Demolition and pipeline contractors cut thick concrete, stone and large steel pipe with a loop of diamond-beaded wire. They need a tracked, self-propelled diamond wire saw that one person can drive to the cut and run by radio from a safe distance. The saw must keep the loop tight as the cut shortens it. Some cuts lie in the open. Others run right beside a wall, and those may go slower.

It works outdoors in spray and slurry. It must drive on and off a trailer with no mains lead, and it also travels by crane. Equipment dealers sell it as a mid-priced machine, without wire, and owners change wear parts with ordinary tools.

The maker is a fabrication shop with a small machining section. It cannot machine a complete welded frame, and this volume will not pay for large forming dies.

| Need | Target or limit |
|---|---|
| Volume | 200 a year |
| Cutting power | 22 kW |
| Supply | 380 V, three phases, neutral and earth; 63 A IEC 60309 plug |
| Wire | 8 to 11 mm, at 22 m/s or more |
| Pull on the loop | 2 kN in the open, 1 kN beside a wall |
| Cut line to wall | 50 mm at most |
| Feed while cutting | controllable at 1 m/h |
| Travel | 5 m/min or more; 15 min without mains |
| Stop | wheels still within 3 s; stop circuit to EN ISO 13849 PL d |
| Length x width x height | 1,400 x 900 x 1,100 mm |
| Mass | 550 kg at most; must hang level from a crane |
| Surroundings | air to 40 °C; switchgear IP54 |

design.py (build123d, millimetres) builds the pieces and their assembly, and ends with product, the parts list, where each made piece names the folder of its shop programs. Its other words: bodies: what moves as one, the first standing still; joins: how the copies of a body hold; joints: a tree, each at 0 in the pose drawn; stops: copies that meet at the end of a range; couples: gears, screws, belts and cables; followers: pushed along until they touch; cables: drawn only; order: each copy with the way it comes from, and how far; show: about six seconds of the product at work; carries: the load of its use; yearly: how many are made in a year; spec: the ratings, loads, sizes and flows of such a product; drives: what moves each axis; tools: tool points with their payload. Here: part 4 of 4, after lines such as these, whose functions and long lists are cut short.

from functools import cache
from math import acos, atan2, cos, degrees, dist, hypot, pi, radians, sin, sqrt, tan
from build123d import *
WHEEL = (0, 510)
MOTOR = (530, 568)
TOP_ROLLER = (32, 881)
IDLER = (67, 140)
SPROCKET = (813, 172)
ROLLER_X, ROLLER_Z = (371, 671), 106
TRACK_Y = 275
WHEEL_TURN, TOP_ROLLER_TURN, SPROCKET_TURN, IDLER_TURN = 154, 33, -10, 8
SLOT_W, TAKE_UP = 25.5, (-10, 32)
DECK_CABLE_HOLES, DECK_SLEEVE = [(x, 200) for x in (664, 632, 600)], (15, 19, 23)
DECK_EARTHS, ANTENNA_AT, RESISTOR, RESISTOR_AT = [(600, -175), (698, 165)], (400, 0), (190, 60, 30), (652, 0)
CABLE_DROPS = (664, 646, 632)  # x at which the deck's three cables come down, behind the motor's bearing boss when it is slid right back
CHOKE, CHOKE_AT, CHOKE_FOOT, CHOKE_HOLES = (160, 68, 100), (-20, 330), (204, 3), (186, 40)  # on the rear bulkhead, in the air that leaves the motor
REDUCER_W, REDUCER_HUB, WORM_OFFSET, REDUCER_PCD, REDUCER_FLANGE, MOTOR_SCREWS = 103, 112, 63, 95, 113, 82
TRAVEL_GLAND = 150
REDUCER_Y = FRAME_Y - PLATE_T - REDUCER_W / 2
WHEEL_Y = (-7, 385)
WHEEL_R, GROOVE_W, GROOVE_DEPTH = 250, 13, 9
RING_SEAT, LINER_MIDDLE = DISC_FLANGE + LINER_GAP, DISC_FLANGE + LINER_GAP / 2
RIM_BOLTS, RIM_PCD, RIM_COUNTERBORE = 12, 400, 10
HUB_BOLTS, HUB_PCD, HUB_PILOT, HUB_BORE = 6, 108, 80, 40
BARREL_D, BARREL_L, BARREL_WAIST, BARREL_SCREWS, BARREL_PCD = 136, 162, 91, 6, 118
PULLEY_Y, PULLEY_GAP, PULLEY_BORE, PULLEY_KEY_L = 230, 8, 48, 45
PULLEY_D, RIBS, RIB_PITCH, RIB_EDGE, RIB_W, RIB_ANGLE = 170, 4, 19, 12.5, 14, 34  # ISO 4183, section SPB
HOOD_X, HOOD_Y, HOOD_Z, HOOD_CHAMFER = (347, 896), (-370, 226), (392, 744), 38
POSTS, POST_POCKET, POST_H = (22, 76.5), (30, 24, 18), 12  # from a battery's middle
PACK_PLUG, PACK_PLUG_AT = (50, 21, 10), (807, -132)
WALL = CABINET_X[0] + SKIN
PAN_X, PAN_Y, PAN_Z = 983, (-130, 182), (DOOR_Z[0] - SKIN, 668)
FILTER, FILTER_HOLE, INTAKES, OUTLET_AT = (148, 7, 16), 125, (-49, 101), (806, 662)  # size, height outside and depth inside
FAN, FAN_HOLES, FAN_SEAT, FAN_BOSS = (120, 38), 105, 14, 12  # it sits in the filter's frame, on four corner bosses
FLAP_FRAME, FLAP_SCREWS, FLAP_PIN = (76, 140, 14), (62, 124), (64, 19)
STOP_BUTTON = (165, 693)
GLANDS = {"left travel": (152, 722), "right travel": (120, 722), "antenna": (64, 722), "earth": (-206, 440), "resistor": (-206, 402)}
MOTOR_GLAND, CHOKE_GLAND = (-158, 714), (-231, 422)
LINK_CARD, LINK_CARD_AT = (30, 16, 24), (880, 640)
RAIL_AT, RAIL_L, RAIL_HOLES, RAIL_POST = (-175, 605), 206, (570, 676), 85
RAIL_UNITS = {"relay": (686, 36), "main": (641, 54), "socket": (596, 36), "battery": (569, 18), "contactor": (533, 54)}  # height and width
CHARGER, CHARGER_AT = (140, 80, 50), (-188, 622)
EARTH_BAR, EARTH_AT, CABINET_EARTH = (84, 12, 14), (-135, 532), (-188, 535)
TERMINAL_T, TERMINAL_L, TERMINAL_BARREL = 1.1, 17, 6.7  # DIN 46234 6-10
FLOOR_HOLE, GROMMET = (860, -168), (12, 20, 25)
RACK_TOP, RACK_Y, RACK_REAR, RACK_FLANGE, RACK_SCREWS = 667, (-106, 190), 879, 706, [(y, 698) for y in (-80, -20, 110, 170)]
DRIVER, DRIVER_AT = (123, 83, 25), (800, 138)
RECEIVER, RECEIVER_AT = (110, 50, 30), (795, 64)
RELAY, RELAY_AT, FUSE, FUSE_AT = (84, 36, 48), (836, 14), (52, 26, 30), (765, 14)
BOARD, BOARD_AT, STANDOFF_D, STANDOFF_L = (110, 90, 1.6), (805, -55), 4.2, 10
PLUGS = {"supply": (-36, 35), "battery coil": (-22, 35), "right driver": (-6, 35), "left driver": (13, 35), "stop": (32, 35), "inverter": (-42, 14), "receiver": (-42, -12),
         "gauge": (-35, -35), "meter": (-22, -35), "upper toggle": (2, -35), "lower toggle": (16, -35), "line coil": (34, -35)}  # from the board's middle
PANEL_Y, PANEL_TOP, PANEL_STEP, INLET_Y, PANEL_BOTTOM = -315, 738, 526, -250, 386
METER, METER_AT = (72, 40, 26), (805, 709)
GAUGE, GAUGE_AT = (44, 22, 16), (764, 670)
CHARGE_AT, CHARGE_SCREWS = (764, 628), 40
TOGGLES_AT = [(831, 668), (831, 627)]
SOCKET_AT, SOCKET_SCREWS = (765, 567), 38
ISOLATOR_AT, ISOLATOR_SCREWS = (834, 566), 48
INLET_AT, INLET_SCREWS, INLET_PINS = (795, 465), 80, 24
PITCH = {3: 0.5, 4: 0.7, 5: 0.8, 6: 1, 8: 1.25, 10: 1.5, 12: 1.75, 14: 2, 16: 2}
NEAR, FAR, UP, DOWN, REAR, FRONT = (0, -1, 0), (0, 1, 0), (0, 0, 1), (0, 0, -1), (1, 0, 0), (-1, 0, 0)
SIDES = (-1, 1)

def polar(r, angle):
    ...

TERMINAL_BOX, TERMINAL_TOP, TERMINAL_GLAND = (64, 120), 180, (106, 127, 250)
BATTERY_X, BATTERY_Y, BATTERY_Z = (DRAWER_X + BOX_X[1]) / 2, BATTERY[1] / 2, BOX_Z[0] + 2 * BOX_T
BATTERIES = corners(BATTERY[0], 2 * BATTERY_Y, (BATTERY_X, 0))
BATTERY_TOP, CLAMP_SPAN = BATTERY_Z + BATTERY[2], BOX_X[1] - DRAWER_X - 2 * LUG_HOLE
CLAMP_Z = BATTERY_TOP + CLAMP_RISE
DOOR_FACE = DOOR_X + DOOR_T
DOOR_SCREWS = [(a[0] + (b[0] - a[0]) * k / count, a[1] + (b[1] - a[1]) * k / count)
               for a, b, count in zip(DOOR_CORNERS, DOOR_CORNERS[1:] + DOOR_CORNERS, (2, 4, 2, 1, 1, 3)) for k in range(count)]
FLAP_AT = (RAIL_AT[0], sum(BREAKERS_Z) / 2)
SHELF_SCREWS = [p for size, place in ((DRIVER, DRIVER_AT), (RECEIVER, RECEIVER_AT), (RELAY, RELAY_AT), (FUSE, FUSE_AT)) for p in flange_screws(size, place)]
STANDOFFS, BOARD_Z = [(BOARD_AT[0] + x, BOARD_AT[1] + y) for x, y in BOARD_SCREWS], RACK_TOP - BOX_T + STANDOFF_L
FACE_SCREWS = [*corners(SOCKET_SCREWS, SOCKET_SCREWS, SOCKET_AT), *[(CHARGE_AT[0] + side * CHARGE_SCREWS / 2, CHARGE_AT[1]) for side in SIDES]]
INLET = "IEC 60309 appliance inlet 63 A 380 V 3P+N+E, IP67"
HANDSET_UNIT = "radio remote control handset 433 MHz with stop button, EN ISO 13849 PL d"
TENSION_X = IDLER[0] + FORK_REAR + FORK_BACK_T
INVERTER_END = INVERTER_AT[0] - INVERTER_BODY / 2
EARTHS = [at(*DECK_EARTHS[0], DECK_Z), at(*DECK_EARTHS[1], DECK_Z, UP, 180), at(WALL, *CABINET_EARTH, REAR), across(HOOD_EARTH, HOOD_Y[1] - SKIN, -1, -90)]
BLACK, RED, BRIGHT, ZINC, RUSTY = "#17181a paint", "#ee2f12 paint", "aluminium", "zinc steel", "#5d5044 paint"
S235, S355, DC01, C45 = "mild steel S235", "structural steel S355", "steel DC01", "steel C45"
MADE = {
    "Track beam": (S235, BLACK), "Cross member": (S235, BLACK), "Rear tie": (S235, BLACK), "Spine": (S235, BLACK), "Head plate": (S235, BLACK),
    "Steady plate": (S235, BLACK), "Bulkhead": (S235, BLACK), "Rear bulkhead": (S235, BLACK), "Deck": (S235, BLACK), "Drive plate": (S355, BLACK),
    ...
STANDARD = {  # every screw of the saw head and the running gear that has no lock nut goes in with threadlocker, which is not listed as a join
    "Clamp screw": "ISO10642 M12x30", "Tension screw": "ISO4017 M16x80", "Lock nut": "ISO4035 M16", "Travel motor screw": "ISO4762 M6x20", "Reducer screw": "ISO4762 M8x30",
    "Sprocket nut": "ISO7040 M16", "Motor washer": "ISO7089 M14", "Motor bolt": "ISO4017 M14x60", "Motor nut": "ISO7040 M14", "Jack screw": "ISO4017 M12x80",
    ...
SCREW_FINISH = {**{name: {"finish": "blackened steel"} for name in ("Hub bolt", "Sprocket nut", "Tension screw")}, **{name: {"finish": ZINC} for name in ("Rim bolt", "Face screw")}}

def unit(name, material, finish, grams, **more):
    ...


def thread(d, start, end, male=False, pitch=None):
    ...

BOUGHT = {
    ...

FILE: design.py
    "Inlet seal": unit(INLET, "PA6", "#b5ab96 plastic", 4), "Pilot pin": unit(INLET, "brass", "chrome", 12),
    "Stop button": unit("emergency stop mushroom head, 22 mm", "PA6", "#d01010 plastic", 30, threads=[thread(22, (0, 0, 0), (0, 0, -14), True, 1)]),
    "Stop contacts": unit("stop switch contact block 2 NC 10 A, with ring nut", "PA6 V0", "black plastic", 35, threads=[thread(22, (0, 0, 0), (0, 0, 14), pitch=1)]),
    "Handset": unit(HANDSET_UNIT, "ABS", "#f0401c plastic", 450), "Handset keys": unit(HANDSET_UNIT, "ABS", "black plastic", 70),
    "Handset button": unit(HANDSET_UNIT, "ABS", "#b9c6d6 plastic", 5), "Handset lever": unit(HANDSET_UNIT, "brass", "chrome", 1.3), "Handset aerial": unit(HANDSET_UNIT, "brass", "chrome", 30),
}


def one(name, k=1):
    return f"{name}-{k}"


def some(name, count, lot=0):
    """The copies of one lot, when a piece comes in lots of that count."""
    return [one(name, lot * count + k + 1) for k in range(count)]


def bearing(size, k):
    return [one(f"{size} inner ring", k), one(f"{size} outer ring", k)]


def pulley_set(n):
    return [one("Pulley", n + 1), one("Taper bush", n + 1), *some("Bush screw", 2, n)]


def filter_set(k):
    return [one("Filter", k), one("Filter mat", k)]


def put(copies, way=None, travel=60):
    step = {"put": [copies] if isinstance(copies, str) else copies}
    return {**step, "from": list(way), "travel": travel} if way else step


def lead_in(copies, *path):
    """Several straight moves, from its place outward."""
    return {**put(copies), "path": [list(move) for move in path]}


def group(name, steps, way, travel=None):
    """Built on the bench, then put in one way or along a path."""
    return [{"group": name, "steps": steps}, put("@" + name, way, travel) if travel else {"put": ["@" + name], "path": way}]


def hinge(name, axis, y, on="frame"):
    return {"name": name, "type": "hinge", "on": on, "moves": name, "at": [axis[0], y, axis[1]], "axis": list(FAR)}


def radial(angle):
    x, z = polar(1, angle)
    return x, 0, z


def welds(*pairs):
    return [[a, b, "weld"] for a, b in pairs]


bodies = {
    "frame": [],
    "wheel": ["Spindle-1", *pulley_set(0), "Pulley key-1", *some("Set screw", 2), *some("Dog screw", 4), *some("22211 inner ring", 2),
              *[c for name, count in (("Wheel hub", 2), ("Hub key", 2), ("Wheel disc", 2), ("Wheel liner", 2), ("Rim ring", 2), ("Rim bolt", 2 * RIM_BOLTS), ("Rim washer", 2 * RIM_BOLTS),
                                      ("Rim nut", 2 * RIM_BOLTS), ("Hub bolt", 2 * HUB_BOLTS), ("Jacking bolt", 4)) for c in some(name, count)]],
    "motor": ["Motor rotor-1", *pulley_set(1), "Pulley key-2"],
    "breaker flap": ["Breaker flap-1"],
    "top roller": ["Roller spindle-1", "Roller disc-1", "Roller tyre-1", "Circlip-7", *some("Roller screw", 4), *some("6205 inner ring", 2, 8)],
}
joints = [hinge("wheel", WHEEL, WHEEL_Y[0]), hinge("motor", MOTOR, PULLEY_Y), hinge("top roller", TOP_ROLLER, 0),
          {**hinge("breaker flap", (DOOR_FACE + FLAP_PIN[1], FLAP_AT[1] + FLAP_PIN[0]), FLAP_AT[0]), "axis": list(NEAR), "range": [0, 190], "holds_by": "hand"}]
couples = [{"follows": "motor", "drive": "wheel", "between": ["Pulley-2", "Pulley-1"], "belt": "Belt-1"}]
drives = [{"joint": "wheel", "by": ["Motor frame-1", "Motor rotor-1"], "rated": 210, "peak": 230, "speed": 6000}]
stops, followers = [], []
shelf_nuts, shelf_screws = (some(name, len(SHELF_SCREWS)) for name in ("Shelf nut", "Shelf screw"))
door_standoffs, wall_fittings = some("Door standoff", len(DOOR_SCREWS)), [*some("Rack nut", 4), *some("Wall nut", 4), *some("Rail stud", 2), "Earth stud-1"]
rail_gear = ["Line contactor-1", "Battery breaker-1", "Socket breaker-1", "Main breaker-1", "Safety relay-1"]
joins = [  # MIG welds on the frame and the battery box, TIG on the covers and, all round, on the cabinet; the drawer's seam is dressed flush
    *welds(("Spine-1", "Cross member-1"), ("Spine-1", "Bulkhead-1"), ("Head plate-1", "Cross member-1"), ("Head plate-1", "Spine-1"), ("Head plate-1", "Bulkhead-1"),
           ("Steady plate-1", "Track beam-2"), ("Steady plate-1", "Bulkhead-1"), ("Deck-1", "Bulkhead-1"), ("Deck-1", "Rear bulkhead-1"), ("Roller arm-1", "Head plate-1"),
           ("Wheel guard-1", "Head plate-1"), ("Outer guard-1", "Cover end-1"), ("Grille side-1", "Hood-1"), ("Belt side-1", "Hood-1"), ("Cover end-1", "Belt cover-1"), ("Cover ear-1", "Belt cover-1"),
           ("Lifting bow-1", "Bulkhead-1"), ("Lifting bow-1", "Deck-1"), ("Eye pad-1", "Lifting bow-1"), *[(c, "Belt cover-1") for c in some("Cover lug", 4)],
           *[(c, "Battery tray-1") for c in ("Box front-1", *some("Box lug", 3))], ("Box lug-4", "Battery drawer-1"), ("Box lug-6", "Battery drawer-1"),
           *[(c, "Box back-1") for c in ("Battery drawer-1", "Lid handle-1", "Box lug-5", "Box lug-7")],
           ("Panel-1", "Cabinet shell-1"), *[(end, c) for end in ("Cabinet front-1", "Cabinet frame-1") for c in ("Panel-1", "Cabinet shell-1")],
           ("Duct roof-1", "Duct floor-1"), ("Duct plate-1", "Cabinet shell-1"),
           *[(strip, c) for strip in ("Duct roof-1", "Duct floor-1") for c in ("Duct plate-1", "Cabinet front-1", "Cabinet shell-1")],
           ("Cover pan-1", "Cabinet cover-1"), *[(end, c) for end in some("Pan end", 2) for c in ("Cover pan-1", "Cabinet cover-1")]),
    ["Taper bush-1", "Spindle-1", "clamp"], ["Taper bush-2", "Motor rotor-1", "clamp"],
    ["Roller tyre-1", "Roller disc-1", "overmould"], ["Circlip-7", "Roller spindle-1", "snap"], ["End cap-5", "Roller housing-1", "press"],
    ["Meter-1", "Panel-1", "snap"], ["Battery gauge-1", "Panel-1", "snap"], ["Isolator knob-1", "Isolator-1", "press"], ["Handset-1", "Hood-1", "rests"],
    *[[c, "Rail-1", "snap"] for c in rail_gear], *[[c, wall, "snap"] for c, wall in zip(some("Filter", 3), ("Cover pan-1", "Cover pan-1", "Cabinet shell-1"))],
    *[[*pair, "glue"] for pair in zip(some("Top pad", 2), some("Battery clamp", 2))], *[[c, "Battery tray-1", "glue"] for c in some("Glide strip", 2)],  # all foam and felt is self-adhesive
    ["Cabinet gasket-1", "Cabinet frame-1", "glue"], ["Inverter gasket-1", "Duct plate-1", "glue"], ["Hood pad-1", "Panel-1", "glue"], ["Isolator legend-1", "Isolator plate-1", "glue"],
    *[[c, sheet, "press"] for sheet, fittings in (
        ("Rack-1", some("Standoff", len(STANDOFFS)) + shelf_nuts), ("Panel-1", some("Face nut", len(FACE_SCREWS)) + some("Inlet stud", 4)), ("Cabinet front-1", wall_fittings),
        ("Cabinet frame-1", [*door_standoffs, "Lid nut-1"]), ("Cabinet shell-1", some("Cabinet nut", 2)), ("Battery tray-1", some("Panel stud", 2)),
        ("Duct plate-1", some("Inverter standoff", 4)), ("Belt side-1", ["Earth stud-2"]), ("Belt cover-1", some("Hatch nut", 4)), ("Deck-1", some("Deck sleeve", 3))) for c in fittings],
    ["Grommet-1", "Cabinet shell-1", "snap"], ["Antenna-1", "Deck-1", "magnet"], ["Pack plug-1", "Battery-1", "rests"], ["Pack plug-1", "Battery-3", "rests"],
    ["Link card-1", "Inverter-1", "press"],  # it plugs into its socket and latches
]
for k in (1, 2):
    joins += [[one("22211 inner ring", k), "Spindle-1", "press"], [one("Wheel hub", k), "Spindle-1", "press"], [one("Lip seal", k), one("Bearing cap", k), "press"],
              [one("6205 inner ring", 16 + k), "Roller spindle-1", "press"], [one("6205 outer ring", 16 + k), "Roller housing-1", "press"]]

frame_steps, drive_steps, gear_steps = [], [], []
for n, (side, hand) in enumerate(zip(SIDES, ("left", "right"))):
    k, out, inward, y = n + 1, (0, side, 0), (0, -side, 0), side * TRACK_Y
    sprocket_name, worm_name, idler_name, slide_name, screw_name = (f"{hand} {part}" for part in ("sprocket", "worm", "idler", "take-up", "tension screw"))
    idler_bearings, shaft_bearings = (9 + 2 * n, 10 + 2 * n), (13 + 2 * n, 14 + 2 * n)
    beam, shaft, housing, axle = (one(name, k) for name in ("Track beam", "Sprocket shaft", "Sprocket housing", "Idler axle"))
    bodies[sprocket_name] = [*[one(name, k) for name in ("Sprocket", "Sprocket shaft", "Worm wheel", "Reducer key", "Sprocket key", "Sprocket washer", "Sprocket nut")],
                             one("Circlip", 4 + k), one("Shaft spacer", k), *[one("6205 inner ring", b) for b in shaft_bearings]]
    bodies[worm_name] = [one("Worm", k), one("Travel rotor", k)]
    bodies[slide_name] = [one("Yoke back", k), *some("Yoke cheek", 2, n), axle, *some("Spacer", 2, n), *some("Clamp washer", 2, n), *some("Clamp screw", 2, n), *[one("6205 inner ring", b) for b in idler_bearings]]
    bodies[idler_name] = [one("Idler", k), *[one("6205 outer ring", b) for b in idler_bearings]]
    bodies[screw_name] = [one("Tension screw", k)]
    joints += [hinge(sprocket_name, SPROCKET, y),
               {"name": worm_name, "type": "hinge", "on": "frame", "moves": worm_name, "at": [SPROCKET[0], side * REDUCER_Y, SPROCKET[1] + WORM_OFFSET], "axis": list(REAR)},
               {"name": screw_name, "type": "screw", "on": "frame", "moves": screw_name, "at": [TENSION_X, y, IDLER[1]], "axis": list(REAR), "pitch": PITCH[16],
                "range": [360 * mm / PITCH[16] for mm in TAKE_UP], "holds_by": [one("Lock nut", k), one("Tension screw", k)]},  # it can back on, away from the yoke
               {"name": slide_name, "type": "slide", "on": "frame", "moves": slide_name, "at": [IDLER[0], y, IDLER[1]], "axis": list(REAR), "range": list(TAKE_UP)},
               hinge(idler_name, IDLER, y, slide_name)]
    stops += [{"joint": slide_name, "at": TAKE_UP[1], "between": [axle, one("Fork channel", 2 * n + 1)]}]
    followers += [{"joint": slide_name, "between": [one("Yoke back", k), one("Tension screw", k)], "pushed": True}]  # the track's tension pushes it back after the screw
    couples += [{"follows": worm_name, "drive": sprocket_name, "ratio": 60, "between": [one("Worm", k), one("Worm wheel", k)], "unit": True},
                {"follows": idler_name, "drive": sprocket_name, "between": [one("Idler", k), one("Sprocket", k)], "belt": one("Track", k)}]
    drives += [{"joint": sprocket_name, "by": [one("Travel motor", k), one("Travel rotor", k)], "rated": 160, "peak": 200, "speed": 60}]  # 1.6 N m x 300 x 0.34 at a creep
    joins += welds(*[(c, beam) for c in ("Cross member-1", "Rear tie-1", "Bulkhead-1", one("Drive plate", k), one("Fork back", k), *some("Stub axle", 2, n))],
                   *[(c, one("Fork back", k)) for c in some("Fork channel", 2, n)], ("Rear bulkhead-1", one("Drive plate", k)), ("Deck-1", one("Drive plate", k)),
                   *[(one("Fork gusset", k), c) for c in (beam, one("Fork channel", 2 + n))], *[(c, one("Yoke back", k)) for c in some("Yoke cheek", 2, n)])
    joins += [[one("6205 outer ring", b), seat, "press"] for seat, pair in ((one("Idler", k), idler_bearings), (housing, shaft_bearings)) for b in pair]
    joins += [[one("Circlip", 4 + k), shaft, "snap"]]
    frame_steps += [put(some("Stub axle", 2, n), out, 60), put(one("Fork back", k), out), put(some("Fork channel", 2, n), FRONT), put(one("Fork gusset", k), UP),
                    put(one("Drive plate", k), REAR, 100)]
    drive_steps += [
        *group(f"{hand} drive", [put([one(name, k) for name in ("Reducer case", "Worm", "Worm wheel")]), put([one("Travel motor", k), one("Travel rotor", k)], FRONT),
                                 put(some("Travel motor screw", 4, n), FRONT, 30)], [[0, -side * 5, 0], [450, 0, 0]]),
        *group(f"{hand} shaft", [put(housing), put(bearing(6205, shaft_bearings[1]), out), put(one("Shaft spacer", k), inward), put(bearing(6205, shaft_bearings[0]), inward),
                                 put(shaft, out, 200), put(one("Reducer key", k), radial(SPROCKET_TURN), 20)], out, 160),
        put(some("Reducer screw", 4, n), out, 40), put(one("Circlip", 4 + k), inward, 15),
        put(one("Sprocket key", k), radial(SPROCKET_TURN), 20),
    ]
    gear_steps += [
        *group(idler_name, [{"group": f"{hand} yoke", "steps": [put(one("Yoke back", k)), put(some("Yoke cheek", 2, n), FRONT)]},
                            put(one("Idler", k)), put(bearing(6205, idler_bearings[0]), NEAR), put(axle, FAR, 120), put(bearing(6205, idler_bearings[1]), FAR),
                            put(one("Spacer", 2 * n + 1), NEAR), put(one("Spacer", 2 * n + 2), FAR), put(f"@{hand} yoke", REAR, 140),
                            *[put(one(name, 2 * n + j), way, 40) for j, way in ((1, NEAR), (2, FAR)) for name in ("Clamp washer", "Clamp screw")]], FRONT, 260),
        *group(screw_name, [put(one("Tension screw", k)), put(one("Lock nut", k), FRONT, 80)], REAR, 75)]
    for j, (x, end) in enumerate(zip(ROLLER_X, ("front", "rear"))):
        r, name = 2 * n + j + 1, f"{hand} {end} roller"
        bodies[name] = [one("Track roller", r), one("End cap", r), *some("6205 outer ring", 2, r - 1)]
        joints += [hinge(name, (x, ROLLER_Z), y)]
        couples += [{"follows": name, "drive": sprocket_name, "between": [one("Track roller", r), one("Sprocket", k)], "belt": one("Track", k)}]
        joins += [*[[c, one("Track roller", r), "press"] for c in bodies[name][1:]], [one("Circlip", r), one("Stub axle", r), "snap"]]
        gear_steps += [{"group": name, "steps": [put(one("Track roller", r)), put(bearing(6205, 2 * r - 1), inward), put(bearing(6205, 2 * r), out)]}]
    gear_steps += [put(f"@{hand} front roller", out, 140), put([f"@{hand} rear roller", one("Sprocket", k)], out, 140),  # the teeth lie between the roller's flanges
                   put([*some("Circlip", 2, n), one("Sprocket washer", k)], out, 40), put([*some("End cap", 2, n), one("Sprocket nut", k)], out, 40)]


def hub_steps(n):
    k, side = n + 1, SIDES[n]
    return [put(one("Hub key", k), radial(WHEEL_TURN), 10), put(one("Wheel hub", k), (0, side, 0), 70),  # warmed to 180 C, against the spindle's shoulder
            put(one("Set screw", k), radial(WHEEL_TURN), 20), *[put(c, radial(WHEEL_TURN - 90 * side * hand), 25) for c, hand in zip(some("Dog screw", 2, n), SIDES)]]


def wheel_steps(n):
    k, side = n + 1, SIDES[n]
    out, inward = (0, side, 0), (0, -side, 0)
    return [*group(f"wheel {k}", [put(one("Wheel disc", k)), put(one("Wheel liner", k), out), put(one("Rim ring", k), out), put(some("Rim bolt", RIM_BOLTS, n), inward),
                                  put(some("Rim washer", RIM_BOLTS, n), out, 25), put(some("Rim nut", RIM_BOLTS, n), out, 25)], out, 60),
            put(some("Hub bolt", HUB_BOLTS, n), out, 40), put(some("Jacking bolt", 2, n), out, 25)]

cabinet_steps = [  # it is welded, coated, fitted and wired on the bench, through its open back
    put("Cabinet shell-1"), put(some("Cabinet nut", 2), UP, 15),
    *group("panel", [put("Panel-1"), put([*some("Face nut", len(FACE_SCREWS)), *some("Inlet stud", 4)], FAR, 25)], FRONT, 200),
    *group("cabinet front", [put("Cabinet front-1"), put(wall_fittings, FRONT, 15),
                             *group("duct", [put("Duct plate-1"), put(some("Inverter standoff", 4), FRONT, 15), put("Duct floor-1", FRONT), put("Duct roof-1", FRONT)], REAR, 60)], FRONT, 80),
    *group("cabinet frame", [put("Cabinet frame-1"), put([*door_standoffs, "Lid nut-1"], FRONT, 15)], REAR, 60),
    put([*some("Gland", len(GLANDS)), "Motor gland-1", "Choke gland-1"], FRONT, 20),
    lead_in("Choke gland nut-1", (15, 0, 0), (0, 20, 0), (0, 0, 170), (200, 0, 0)),
    *[lead_in(nuts, (15, 0, 0), (0, 0, rise), (200, 0, 0)) for nuts, rise in (([*some("Gland nut", 3), "Motor gland nut-1"], -50), (some("Gland nut", 5)[3:], 170))],
    put("Grommet-1", UP, 15), put("Hood pad-1", UP), put(filter_set(3), FAR, 30),
    put(["Meter-1", "Battery gauge-1", "Charge socket-1", "Blue socket-1"], NEAR), put(some("Face screw", len(FACE_SCREWS)), NEAR, 15),
    put("Charger-1", REAR, 200), put(some("Wall screw", 2), REAR, 15),
    lead_in([*some("Toggle switch", 2), "Isolator-1"], (0, 90, 0), (0, 0, 20), (120, 0, 0)), put([*some("Toggle boot", 2), *some("Boot nut", 2), "Isolator plate-1"], NEAR, 30),
    put(some("Isolator screw", 4), NEAR, 25), put("Isolator legend-1", NEAR, 30), put("Isolator knob-1", NEAR, 30),
    put(["Inlet-1", "Inlet ring-1", "Inlet seal-1", "Pilot pin-1", *some("Inlet pin", 5)], NEAR),
    *[lead_in(some("Inlet nut", 2, lot), (0, -12, 0), (60 * side, 0, 0)) for lot, side in enumerate(SIDES)],
    *group("rack", [put("Rack-1"), put([*some("Standoff", len(STANDOFFS)), *shelf_nuts], DOWN, 15),
                    put(["Travel driver-1", "Battery contactor-1", "Fuse block-1", "Receiver-1", "Controller board-1"], UP),
                    put([*shelf_screws, *some("Board screw", len(STANDOFFS))], UP, 15)], [[0, 0, -6.5], [200, 0, 0]]),
    put(some("Rack screw", 4), REAR, 200),
    put("Inverter gasket-1", REAR, 120), put("Inverter-1", REAR, 220),
    put(some("Inverter screw", 4), REAR, 200), put("Link card-1", NEAR, 30),
    put("Earth bar-1", REAR, 200), put(some("Wall screw", 2, 1), REAR, 15),
    put("Earth terminal-3", REAR, 14), put("Earth nut-1", REAR, 14), put(some("Rail post", 2), REAR, 100), put("Rail-1", REAR, 100), put(some("Rail screw", 2), REAR, 15),
    lead_in(rail_gear[0], (12, 0, 0), (0, 25, 0), (100, 0, 0)), *[put(c, REAR, 100) for c in rail_gear[1:]], put("Cabinet gasket-1", REAR, 60),
]
cover_steps = [
    put("Cover pan-1"), put("Pan end-1", NEAR), put("Pan end-2", FAR), put("Cabinet cover-1", FRONT), *[put(filter_set(k), REAR, 30) for k in (1, 2)],
    put(some("Fan", 2), FRONT, 95), put(some("Fan screw", 8), FRONT, 48),
    put(["Flap frame-1", "Breaker flap-1"], REAR), put(some("Flap screw", 4), FRONT, 15), put("Stop button-1", REAR), put("Stop contacts-1", FRONT, 30),
]
drawer_steps = [
    put("Battery drawer-1"), put("Box back-1", REAR), put("Lid handle-1", REAR), put(some("Box lug", 7)[3:], UP),
    *[put(c, way, 200) for c, way in zip(some("Battery", 4), (NEAR, FAR) * 2)],
    *[step for k in (1, 2) for step in group(f"clamp {k}", [put(one("Battery clamp", k)), put(one("Top pad", k), DOWN)], UP, 30)],
    put(some("Battery screw", 4), UP, 15), put("Pack plug-1", UP),
]
order = [
    put("Rear tie-1"), put("Track beam-1", NEAR), put("Track beam-2", FAR), put("Cross member-1", UP), put("Bulkhead-1", UP), put("Spine-1", UP), put("Head plate-1", UP),
    *frame_steps, put("Steady plate-1", UP), put("Rear bulkhead-1", UP, 120), put("Deck-1", UP), put(["Roller arm-1", "Wheel guard-1"], NEAR),
    put("Lifting bow-1", UP), put("Eye pad-1", UP),
    put([*some("Deck sleeve", 3), "Antenna-1", "Brake resistor-1"], DOWN, 20), put(some("Resistor screw", 2), DOWN, 20),
    put(["Motor frame-1", "Motor rotor-1", "Fan cowl-1"], NEAR, 560), put(some("Motor washer", 4), DOWN, 20), put(some("Motor bolt", 4), DOWN, 70),
    *[lead_in(some(name, 2, row + lot), (0, 0, 25), (40 * side, 0, 0)) for name, lot in (("Motor washer", 2), ("Motor nut", 0)) for row, side in enumerate(SIDES)],
    *group("jack", [put("Jack screw-1"), put("Jack nut-1", REAR, 40)], FRONT, 40),
    put("Choke-1", FRONT), put(some("Choke screw", 4), FRONT, 20),
    *drive_steps, *gear_steps,
    put(some("Earth terminal", 2), UP, 15), put(some("Earth screw", 2), UP, 20),
    *group("battery box", [put("Battery tray-1"), put(some("Panel stud", 2), FAR, 15), put("Box front-1", FRONT), put(some("Box lug", 3), REAR)], REAR, 200),
    put(some("Box screw", 4), REAR, 20), put("Glide strip-1", FAR, 20), put("Glide strip-2", NEAR, 20),
    *group("cabinet", cabinet_steps, [[0, -12, 0], [250, 0, 0]]), put(some("Cabinet screw", 2), DOWN, 15), put(some("Panel nut", 2), NEAR, 15),
    put("Barrel-1", FAR, 200),
    *group("spindle", [put("Spindle-1"), put(bearing(22211, 1), NEAR, 120)], NEAR, 400),
    *group("near cap", [put("Bearing cap-1"), put("Lip seal-1", NEAR, 20)], NEAR, 100), put(some("Barrel screw", BARREL_SCREWS), NEAR, 45),
    put("Steady ring-1", FAR, 240), put(some("Steady washer", 6), FAR, 20), put(some("Steady bolt", 6), FAR, 35),
    put(bearing(22211, 2), FAR, 250),  # warmed, so that it slides on
    *group("far cap", [put("Bearing cap-2"), put("Lip seal-2", FAR, 20)], FAR, 220), put("Belt shield-1", FAR, 200),
    put(some("Cap screw", BARREL_SCREWS), FAR, 35),
    put("Pulley key-1", radial(WHEEL_TURN), 20), put("Pulley key-2", REAR, 20),
    put(pulley_set(0), FAR, 200), put(pulley_set(1), FAR, 120), *hub_steps(0), *hub_steps(1),
    {"put": some("Belt", RIBS), "in_place": "wound"},
    *group("hood", [put("Hood-1"), put("Grille side-1", NEAR), put("Belt side-1", FAR), put("Earth stud-2", FAR, 15), put("Earth terminal-4", NEAR, 15), put("Earth nut-2", NEAR, 15)], UP, 380),
    put("Eye washer-1", UP, 15), put("Lifting eye-1", UP, 30), put("Hood screw-1", FRONT, 20), put("Hood screw-2", FAR, 20),
    *group("belt cover", [put("Belt cover-1"), put(some("Hatch nut", 4), DOWN, 15), put("Cover end-1", FAR), put("Outer guard-1", FAR), put([*some("Cover lug", 2, 1), "Cover ear-1"], NEAR, 200),
                          put(some("Cover lug", 2), NEAR)], FAR, 380),
    put(some("Cover screw", 2), NEAR, 30), put("Ear screw-1", FAR, 25), put("Belt hatch-1", UP), put(some("Hatch screw", 4), UP, 15),
    *group("battery drawer", drawer_steps, REAR, 200), put(some("Lid screw", 4), REAR, 15),
    *group("cabinet cover", cover_steps, REAR, 80), put(some("Door screw", len(DOOR_SCREWS)), REAR, 15),
    {"put": some("Track", 2), "in_place": "wound"},  # endless, and levered over the wheels while the take-up is slack
    *wheel_steps(0), *wheel_steps(1),
    *group("roller bearing", [put("Roller spindle-1"), put(bearing(6205, 17), FAR), put("Roller housing-1", FAR, 80), put(bearing(6205, 18), FAR),
                              put("Circlip-7", FAR, 25), put("End cap-5", FAR, 20)], FAR, 70),
    put(some("Housing screw", 4), FAR, 30), *group("top roller", [put("Roller disc-1"), put("Roller tyre-1", NEAR)], NEAR, 30), put(some("Roller screw", 4), NEAR, 45),
    put(["Handset-1", "Handset keys-1", "Handset aerial-1", *some("Handset button", 2), *some("Handset lever", 4)], UP),
]


FEED, MAINS, DC, BRANCH, SIGNAL = 7.6, 6.3, 4.2, 3.5, 4  # cores of 16, 10, 4 and 2.5 mm2, insulated for 90 C; sheathed control cable
PHASES, BLUE, GREEN, RED_CORE, SHEATH = ("#6b4226 plastic", "black plastic", "grey plastic"), "#1c62c8 plastic", "#8fbf26 plastic", "#c81818 plastic", "black rubber"


def lead(d, finish, *corners):
    """A cable along straight runs, bent at each corner to a little over three diameters."""
    points = [Vector(p) for p in corners]
    ways = [(b - a).normalized() for a, b in zip(points, points[1:])]
    through = [(points[0], ways[0])]
    for corner, before, after in zip(points[1:], ways, ways[1:]):
        leg = 3.2 * d * tan(radians(before.get_angle(after) / 2))
        through += [(corner - before * leg, before), (corner + after * leg, after)]
    through.append((points[-1], ways[-1]))
    return {"d": d, "finish": finish, "through": [["frame", [round(v, 2) for v in p], [round(v, 3) for v in way]] for p, way in through]}


def from_board(name, level, *corners, d=SIGNAL):
    """A cable that rises from its plug on the controller to a level under the roof."""
    x, y = BOARD_AT[0] + PLUGS[name][0], BOARD_AT[1] + PLUGS[name][1]
    return lead(d, SHEATH, (x, y, BOARD_Z + BOARD[2] + 1), (x, y, level), *corners)


def poles(name, count):
    z, width = RAIL_UNITS[name]
    return [z + width * ((k + 0.5) / count - 0.5) for k in range(count)]


# Terminal faces
RAIL_OUTER, RAIL_INNER, POLE_X = RAIL_AT[0] - 42, RAIL_AT[0] + 42, 850
ISOLATOR_BACK, ISOLATOR_SIDE, ISOLATOR_TOP, INLET_BACK, PANEL_BACK = PANEL_Y + 70, ISOLATOR_AT[0] - 31, ISOLATOR_AT[1] + 31, INLET_Y + 20, PANEL_Y + 28
DRIVER_TOP, RECEIVER_TOP, FUSE_TOP, SAFETY_TOP = RACK_TOP + DRIVER[2], RACK_TOP + RECEIVER[2], RACK_TOP + FUSE[2], RAIL_UNITS["relay"][0] + RAIL_UNITS["relay"][1] / 2
RELAY_FRONT, RELAY_LEFT, RELAY_RIGHT, RELAY_Z = RELAY_AT[0] - RELAY[0] / 2 + 12, RELAY_AT[1] - RELAY[1] / 2, RELAY_AT[1] + RELAY[1] / 2, 707
POST_X, POST_Y = [x + side * POSTS[0] for x, _ in BATTERIES[::2] for side in SIDES], BATTERY_Y - POSTS[1]
POST_Z, LINK_Z, LANE_Z = BATTERY_TOP - POST_POCKET[2] + POST_H, CLAMP_Z, BATTERY_TOP + PACK_PLUG[2] / 2
PLUG_ENDS, PLUG_POLES = [PACK_PLUG_AT[0] + side * PACK_PLUG[0] / 2 for side in SIDES], [PACK_PLUG_AT[1] + y for y in (5, -5)]
FLOOR_POLES, BATTERY_POLE, CARD_END = [FLOOR_HOLE[1] + y for y in (-2.3, 2.3)], RAIL_UNITS["battery"][0], INVERTER_END - 4
NEUTRAL_Z, LIVE_Z = poles("socket", 2)
FAN_X, FAN_Z = PAN_X - FAN_SEAT - FAN[1] / 2, sum(PAN_Z) / 2
TRAVEL_GLAND_X, WORM_Z = SPROCKET[0] - REDUCER_FLANGE - TRAVEL_GLAND, SPROCKET[1] + WORM_OFFSET
MOTOR_BOX = (MOTOR[0] + TERMINAL_GLAND[0], PULLEY_Y - TERMINAL_GLAND[2] - 30, MOTOR[1] + TERMINAL_GLAND[1])
EARTH_LEFT, EARTH_TOP = EARTH_AT[0] - EARTH_BAR[1] / 2, WALL + EARTH_BAR[2]
FRAME_TAIL, DECK_TAIL, CABINET_TAIL, HOOD_TAIL = (tuple((p * Pos(TERMINAL_L, 0, TERMINAL_BARREL / 2 + 0.1)).position) for p in EARTHS)


def on_inlet(x):
    return x, INLET_BACK - 9, INLET_AT[1] + sqrt(34.5 ** 2 - (x - INLET_AT[0]) ** 2)


def under_deck(name, x, top, hole, level):
    """From a unit on the rack, out of its gland, round the motor's end shield and down through the deck."""
    (y, z), (down_x, down_y), drop, lane = GLANDS[name], DECK_CABLE_HOLES[hole], CABLE_DROPS[hole], HOOD_Y[1] - 12
    return (x, y, top), (x, y, z), (drop, y, z), (drop, lane, z), (drop, lane, 470), (down_x, down_y, 425), (down_x, down_y, level)


# Rails
#   380 V 3P+N+E, 42 A, from the site's board, which has the 63 A fuses and the type B residual-current device that an inverter asks for.
#     Inlet, isolator 63 A and main breaker C63 in 16 mm2; then contactor 63 A, inverter 45 A and main motor in 10 mm2.
#     In the cabinet's warm air those cores bear 57 A, and the breaker holds 56.
#   230 V, 16 A, from L1 behind the isolator, beside the main breaker, and N: 30 mA residual-current breaker C16, blue socket, charger. L1 carries 58 A at most.
#   48 V, 21 A rated and 28 A peak, from four batteries in series: pack plug, breaker C32, battery contactor, servo driver 2 x 20 A, travel motors.
#     The charger, the charging socket and the controller hang on the contactor's battery side, behind a 7.5 A fuse.
#     The upper toggle switches the controller, the safety relay and the gauge on, behind the board's own 1 A fuse; off, nothing draws on the batteries.
#     Its second pole switches the cabinet's two fans, 0.8 A, straight from the 7.5 A fuse.
#   Earth, from the inlet to the earth bar: inverter and through it the motor and the resistor, blue socket and charger, cabinet, frame; from the frame, the hood.
#   12 V, 0.3 A, and 5 V, 0.1 A, from the controller's own converter: receiver and meter; processor and serial link.
# Drivers and inputs
#   Main motor and its thermistor: inverter, by one screened cable of 4 x 10 mm2 and a pair. The motor has its own fan; the inverter feeds its heat sink's two fans itself.
#   Choke: in the inverter's DC link, by a cable of 2 x 10 mm2; it smooths the line current. Its screws earth it, in the frame's bare threads.
#   Braking resistor: the inverter's chopper, by a screened cable of 3 x 2.5 mm2.
#   Travel motors and their encoders: a channel of the driver each, by a cable of 3 x 2.5 mm2 and four pairs. The worms need no brakes.
#     A feed of 1 m/h is 7.6 motor turns, or 76000 counts, a minute. The tracks pull 3050 N together, against 2260 N of wire and 430 N of rolling.
#     The outer wheel lies beyond the right track, which takes 1.22 of its pull: the driver's torque limit keeps that pull under 1400 N.
#   Controller: speed, direction and enable to each channel; RS-485 to the inverter, which reports the motor's current; receiver, meter, lower toggle (travel or cut).
#   Receiver: its antenna hangs under the deck, outside the steel hood. The hood's earth lead and the cover's stop and fan cables have slack to take them off.
# Stop, category 1, without the processor
#   Each of the safety relay's two channels runs through a contact of the stop button and a stop relay of the receiver, which opens at the handset's stop or when the link is lost.
#   At once it drops the battery contactor and starts the inverter's quick stop: 55 N m halts wheels and rotor, 1.3 kg m2, in 2.5 s, and their 7 kJ go into the resistor.
#   After 3 s it opens safe-torque-off and drops the line contactor.
# Heat
#   The motor's fan draws through the grille, and its air leaves under the hood; none of it reaches the switchgear.
#   The inverter's heat sink stands in the duct, outside the sealed room: its fans take unfiltered air from just behind the motor's cowl, and drive it out of the belt side's lower vents.
#   The two filter fans at the rear blow outside air over the inverter's case, the rail and the rack, and out of the third filter and the upper vents.
cables = [
    *[lead(FEED, colour, on_inlet(x), (x, INLET_BACK - 9, z), (ISOLATOR_SIDE, ISOLATOR_BACK - 7, z)) for colour, x, z in zip(PHASES, (780, 772, 764), (544, 557, 570))],
    *[lead(FEED, colour, (POLE_X + 2, y, ISOLATOR_TOP), (POLE_X + 2, y, z), (POLE_X + 2, RAIL_OUTER, z)) for colour, y, z in zip(PHASES, (-254, -266, -278), poles("main", 3))],
    *[lead(MAINS, colour, (x, RAIL_INNER, z), (x, RAIL_INNER + 22, z), (x, RAIL_INNER + 22, to), (x, RAIL_INNER, to))
      for colour, x, z, to in zip(PHASES, (840, 848, 856), poles("main", 3), poles("contactor", 3))],
    *[lead(MAINS, colour, (POLE_X, RAIL_OUTER, z), (POLE_X, RAIL_OUTER - 21, z), (808, RAIL_OUTER - 21, z), (808, INVERTER_END, z)) for colour, z in zip(PHASES, poles("contactor", 3))],
    lead(18, "#e07818 rubber", (807, INVERTER_END, 596), (807, MOTOR_GLAND[0], 596), (807, *MOTOR_GLAND), (MOTOR_BOX[0], *MOTOR_GLAND), MOTOR_BOX),
    lead(7, SHEATH, (812, INVERTER_END, 492), (812, GLANDS["resistor"][0], 492), (812, *GLANDS["resistor"]), (678, *GLANDS["resistor"]), (RESISTOR_AT[0], GLANDS["resistor"][0], 374),
         (RESISTOR_AT[0], 12 - RESISTOR[0] / 2, 374)),
    lead(14, SHEATH, (842, INVERTER_END, 494), (842, -180, 494), (842, *CHOKE_GLAND), (676, *CHOKE_GLAND), (630, CHOKE_GLAND[0], 348), (630, CHOKE_AT[0] - CHOKE[0] / 2, 348)),

    lead(FEED, GREEN, (772, INLET_BACK, 478), (772, -208, 478), (740, -172, 508), (740, EARTH_LEFT, 508)),
    lead(MAINS, GREEN, (EARTH_TOP, EARTH_AT[0], 542), (802, EARTH_AT[0], 542), (802, INVERTER_END, 542)),
    lead(MAINS, GREEN, (EARTH_TOP, EARTH_AT[0], 520), (786, EARTH_AT[0], 520), (786, GLANDS["earth"][0], 490), (786, *GLANDS["earth"]), (680, *GLANDS["earth"]), (640, *FRAME_TAIL[1:]), FRAME_TAIL),
    lead(MAINS, GREEN, CABINET_TAIL, (CABINET_TAIL[0] + 5, EARTH_LEFT, CABINET_TAIL[2])),
    lead(DC, GREEN, DECK_TAIL, *[(x, y, DECK_TAIL[2]) for x, y in ((660, DECK_TAIL[1]), (620, 180), (440, 180), (440, HOOD_TAIL[1]), HOOD_TAIL[:2])], HOOD_TAIL),
    lead(BRANCH, GREEN, (739, EARTH_LEFT, 550), (739, -255, 550), (760, -272, 551), (760, PANEL_BACK, 551)),

    lead(BRANCH, PHASES[0], (815, ISOLATOR_BACK, 565), (815, -231, 565), (828, -231, LIVE_Z), (828, RAIL_OUTER, LIVE_Z)),
    lead(BRANCH, BLUE, on_inlet(829), (872, -236, 471), (872, -236, NEUTRAL_Z), (864, RAIL_OUTER, NEUTRAL_Z)),
    *[lead(BRANCH, colour, (822, RAIL_INNER, z), (822, y, z), (822, y, low), (794, y, low), (749, -222, low), (749, PANEL_BACK, to))
      for colour, z, y, low, to in zip((BLUE, PHASES[0]), (NEUTRAL_Z, LIVE_Z), (-121, -117), (561, 557), (568, 558))],
    lead(6.5, SHEATH, (SOCKET_AT[0], -292, SOCKET_AT[1] + 20.8), (SOCKET_AT[0], -292, 609), (SOCKET_AT[0], CHARGER_AT[0] - CHARGER[0] / 2 + 12, 609)),

    *[lead(DC, RED_CORE, (*a, POST_Z), (*a, LINK_Z), (*b, LINK_Z), (*b, POST_Z))
      for a, b in (*[((POST_X[1], side * POST_Y), (POST_X[2], side * POST_Y)) for side in SIDES], ((POST_X[0], -POST_Y), (POST_X[0], POST_Y)))],
    *[lead(DC, colour, (POST_X[3], y, POST_Z), (POST_X[3], y, LINK_Z), (x, y - 30, LINK_Z), (x, -62, LANE_Z), (x, pole, LANE_Z), (PLUG_ENDS[1], pole, LANE_Z))
      for colour, y, x, pole in zip((RED_CORE, SHEATH), (POST_Y, -POST_Y), (849, 855), PLUG_POLES)],
    *[lead(DC, colour, (PLUG_ENDS[0], pole, LANE_Z), (x, pole, LANE_Z), (x, y, LANE_Z), (FLOOR_HOLE[0], y, LANE_Z), (FLOOR_HOLE[0], y, 488), *rest)  # a loop, to draw the pack out as far as its plug
      for colour, pole, x, y, rest in zip((RED_CORE, SHEATH), PLUG_POLES, (740, 748), FLOOR_POLES, (
          [(FLOOR_HOLE[0], -232, 488), (FLOOR_HOLE[0], -232, BATTERY_POLE), (FLOOR_HOLE[0], RAIL_OUTER, BATTERY_POLE)],
          [(870, -119, 488), (870, -119, RELAY_Z), (858, RELAY_LEFT, RELAY_Z)]))],
    lead(DC, RED_CORE, (864, RAIL_INNER, BATTERY_POLE), (864, -119, BATTERY_POLE), (864, -119, RELAY_Z), (850, RELAY_LEFT, RELAY_Z)),
    *[lead(DC, colour, (x, RELAY_RIGHT, RELAY_Z), (x, 114, RELAY_Z), (x, 114, DRIVER_TOP)) for colour, x in zip((RED_CORE, SHEATH), (838, 845))],
    *[lead(9, SHEATH, *under_deck(f"{hand} travel", 785, DRIVER_TOP, n, 330), (TRAVEL_GLAND_X, side * 22, 330), (TRAVEL_GLAND_X, side * 22, WORM_Z), (TRAVEL_GLAND_X, side * (REDUCER_Y - 62), WORM_Z))
      for n, (side, hand) in enumerate(zip(SIDES, ("left", "right")))],
    lead(5, SHEATH, *under_deck("antenna", 775, RECEIVER_TOP, 2, 378), (ANTENNA_AT[0] + 50, ANTENNA_AT[1], 378), (ANTENNA_AT[0] + 15, ANTENNA_AT[1], 378)),
    lead(5, SHEATH, (RELAY_FRONT, 22, 682), (FUSE_AT[0] + FUSE[0] / 2 - 12, 22, 682)),
    lead(5, SHEATH, (754, -136, CHARGER_AT[1] + CHARGER[1] / 2), (754, -136, 722), (754, 8, 722), (754, 8, FUSE_TOP)),
    lead(5, SHEATH, (776, 22, FUSE_TOP), (776, 22, 732), (758, -60, 732), (758, -274, 732), (758, -274, CHARGE_AT[1]), (758, PANEL_Y + 22, CHARGE_AT[1])),
    lead(SIGNAL, SHEATH, (776, 5, FUSE_TOP), (776, 5, 724), (776, -110, 724), (831, -250, 724), (831, -250, 678), (831, PANEL_BACK, 678)),
    lead(SIGNAL, SHEATH, (831, PANEL_BACK, 672), (831, -240, 672), (876, -240, 672), (876, -240, 716), (876, -128, 716), (876, -123, 497), (FAN_X, INTAKES[0] - 45, 497),
         (FAN_X, INTAKES[0] - 45, FAN_Z - FAN[0] / 2)),
    lead(SIGNAL, SHEATH, (FAN_X, INTAKES[0] + FAN[0] / 2, FAN_Z), (FAN_X, INTAKES[1] - FAN[0] / 2, FAN_Z)),

    from_board("stop", 700, (826, RAIL_INNER, 700)),
    lead(SIGNAL, SHEATH, (872, STOP_BUTTON[0] - 20, STOP_BUTTON[1]), (872, 100, STOP_BUTTON[1]), (876, 45, 724), (876, -100, 724), (850, -150, 724), (850, -150, SAFETY_TOP)),
    lead(SIGNAL, SHEATH, (828, 60, RECEIVER_TOP), (828, 60, 731), (838, -150, 731), (838, -150, SAFETY_TOP)),
    lead(SIGNAL, SHEATH, (852, RAIL_INNER, 680), (852, -110, 680), (884, -110, 680), (884, -119, LINK_CARD_AT[1]), (884, CARD_END, LINK_CARD_AT[1])),
    from_board("line coil", 690, (831, -119, 690), (831, -119, RAIL_UNITS["contactor"][0]), (831, RAIL_INNER, RAIL_UNITS["contactor"][0])),
    from_board("battery coil", RELAY_Z, (783, 7, RELAY_Z), (RELAY_FRONT, 7, RELAY_Z)),
    from_board("supply", 716, (769, 14, 716), (769, 14, FUSE_TOP), d=5),
    *[from_board(f"{hand} driver", z, (x, 104, z), (x, 104, DRIVER_TOP)) for hand, x, z in (("right", 799, 714), ("left", 818, 724))],
    from_board("inverter", 692, (877, -55, 692), (877, -118, 692), (877, -118, LINK_CARD_AT[1]), (877, CARD_END, LINK_CARD_AT[1])),
    from_board("receiver", 711, (761, 48, 711), (761, 48, RECEIVER_TOP)),
    from_board("gauge", 690, (770, -255, 690), (770, -280, GAUGE_AT[1]), (770, PANEL_Y + GAUGE[2], GAUGE_AT[1])),
    from_board("meter", 730, (800, -230, 730), (800, -262, METER_AT[1]), (800, PANEL_Y + METER[2], METER_AT[1])),
    *[from_board(name, 716, (x, y, 716), (x, y, z), (x, PANEL_BACK, z)) for name, x, y, (_, z) in zip(("upper toggle", "lower toggle"), (824, 838), (-262, -268), TOGGLES_AT)],
]

product = {
    "name": "Tracked diamond wire saw, 22 kW",
    "yearly": 200,
    "pieces": {
        **{name: {"folder": name.lower().replace(" ", "_"), "material": material, "finish": finish} for name, (material, finish) in MADE.items()},
        "Box lug": {"folder": "cover_lug", "material": S235, "finish": RUSTY},
        **{name: {"bought": size, **SCREW_FINISH.get(name, {})} for name, size in STANDARD.items()},
        **BOUGHT,
    },
    "bodies": bodies, "joins": joins, "joints": joints, "couples": couples, "followers": followers, "stops": stops, "drives": drives,
    "cables": cables, "order": order,
    "tools": [{"on": "Wheel liner-1", "at": [WHEEL[0], WHEEL_Y[0] - LINER_MIDDLE, WHEEL[1] + WHEEL_R], "payload_kg": 0}],  # it carries nothing: its load is the wire's pull
    "carries": [{"on": ["Wheel disc-1"], "newtons": 2260, "way": list(FRONT)}],
    "show": [{"move": {"wheel": 720, "top roller": -1900}, "seconds": 2},
             {"move": {"wheel": 3600, "top roller": -9500, "left sprocket": 200, "right sprocket": 200}, "seconds": 4, "steady": True}],
    "spec": {"size": [1240, None, 950], "grams": 442000, "volts": 380, "watts": 22000,
             "loads": [*[{"joint": drive["joint"], "newton_metres": drive["peak"]} for drive in drives], {"on": "Lifting eye-1", "newtons": 4760, "way": list(UP)}]},
}
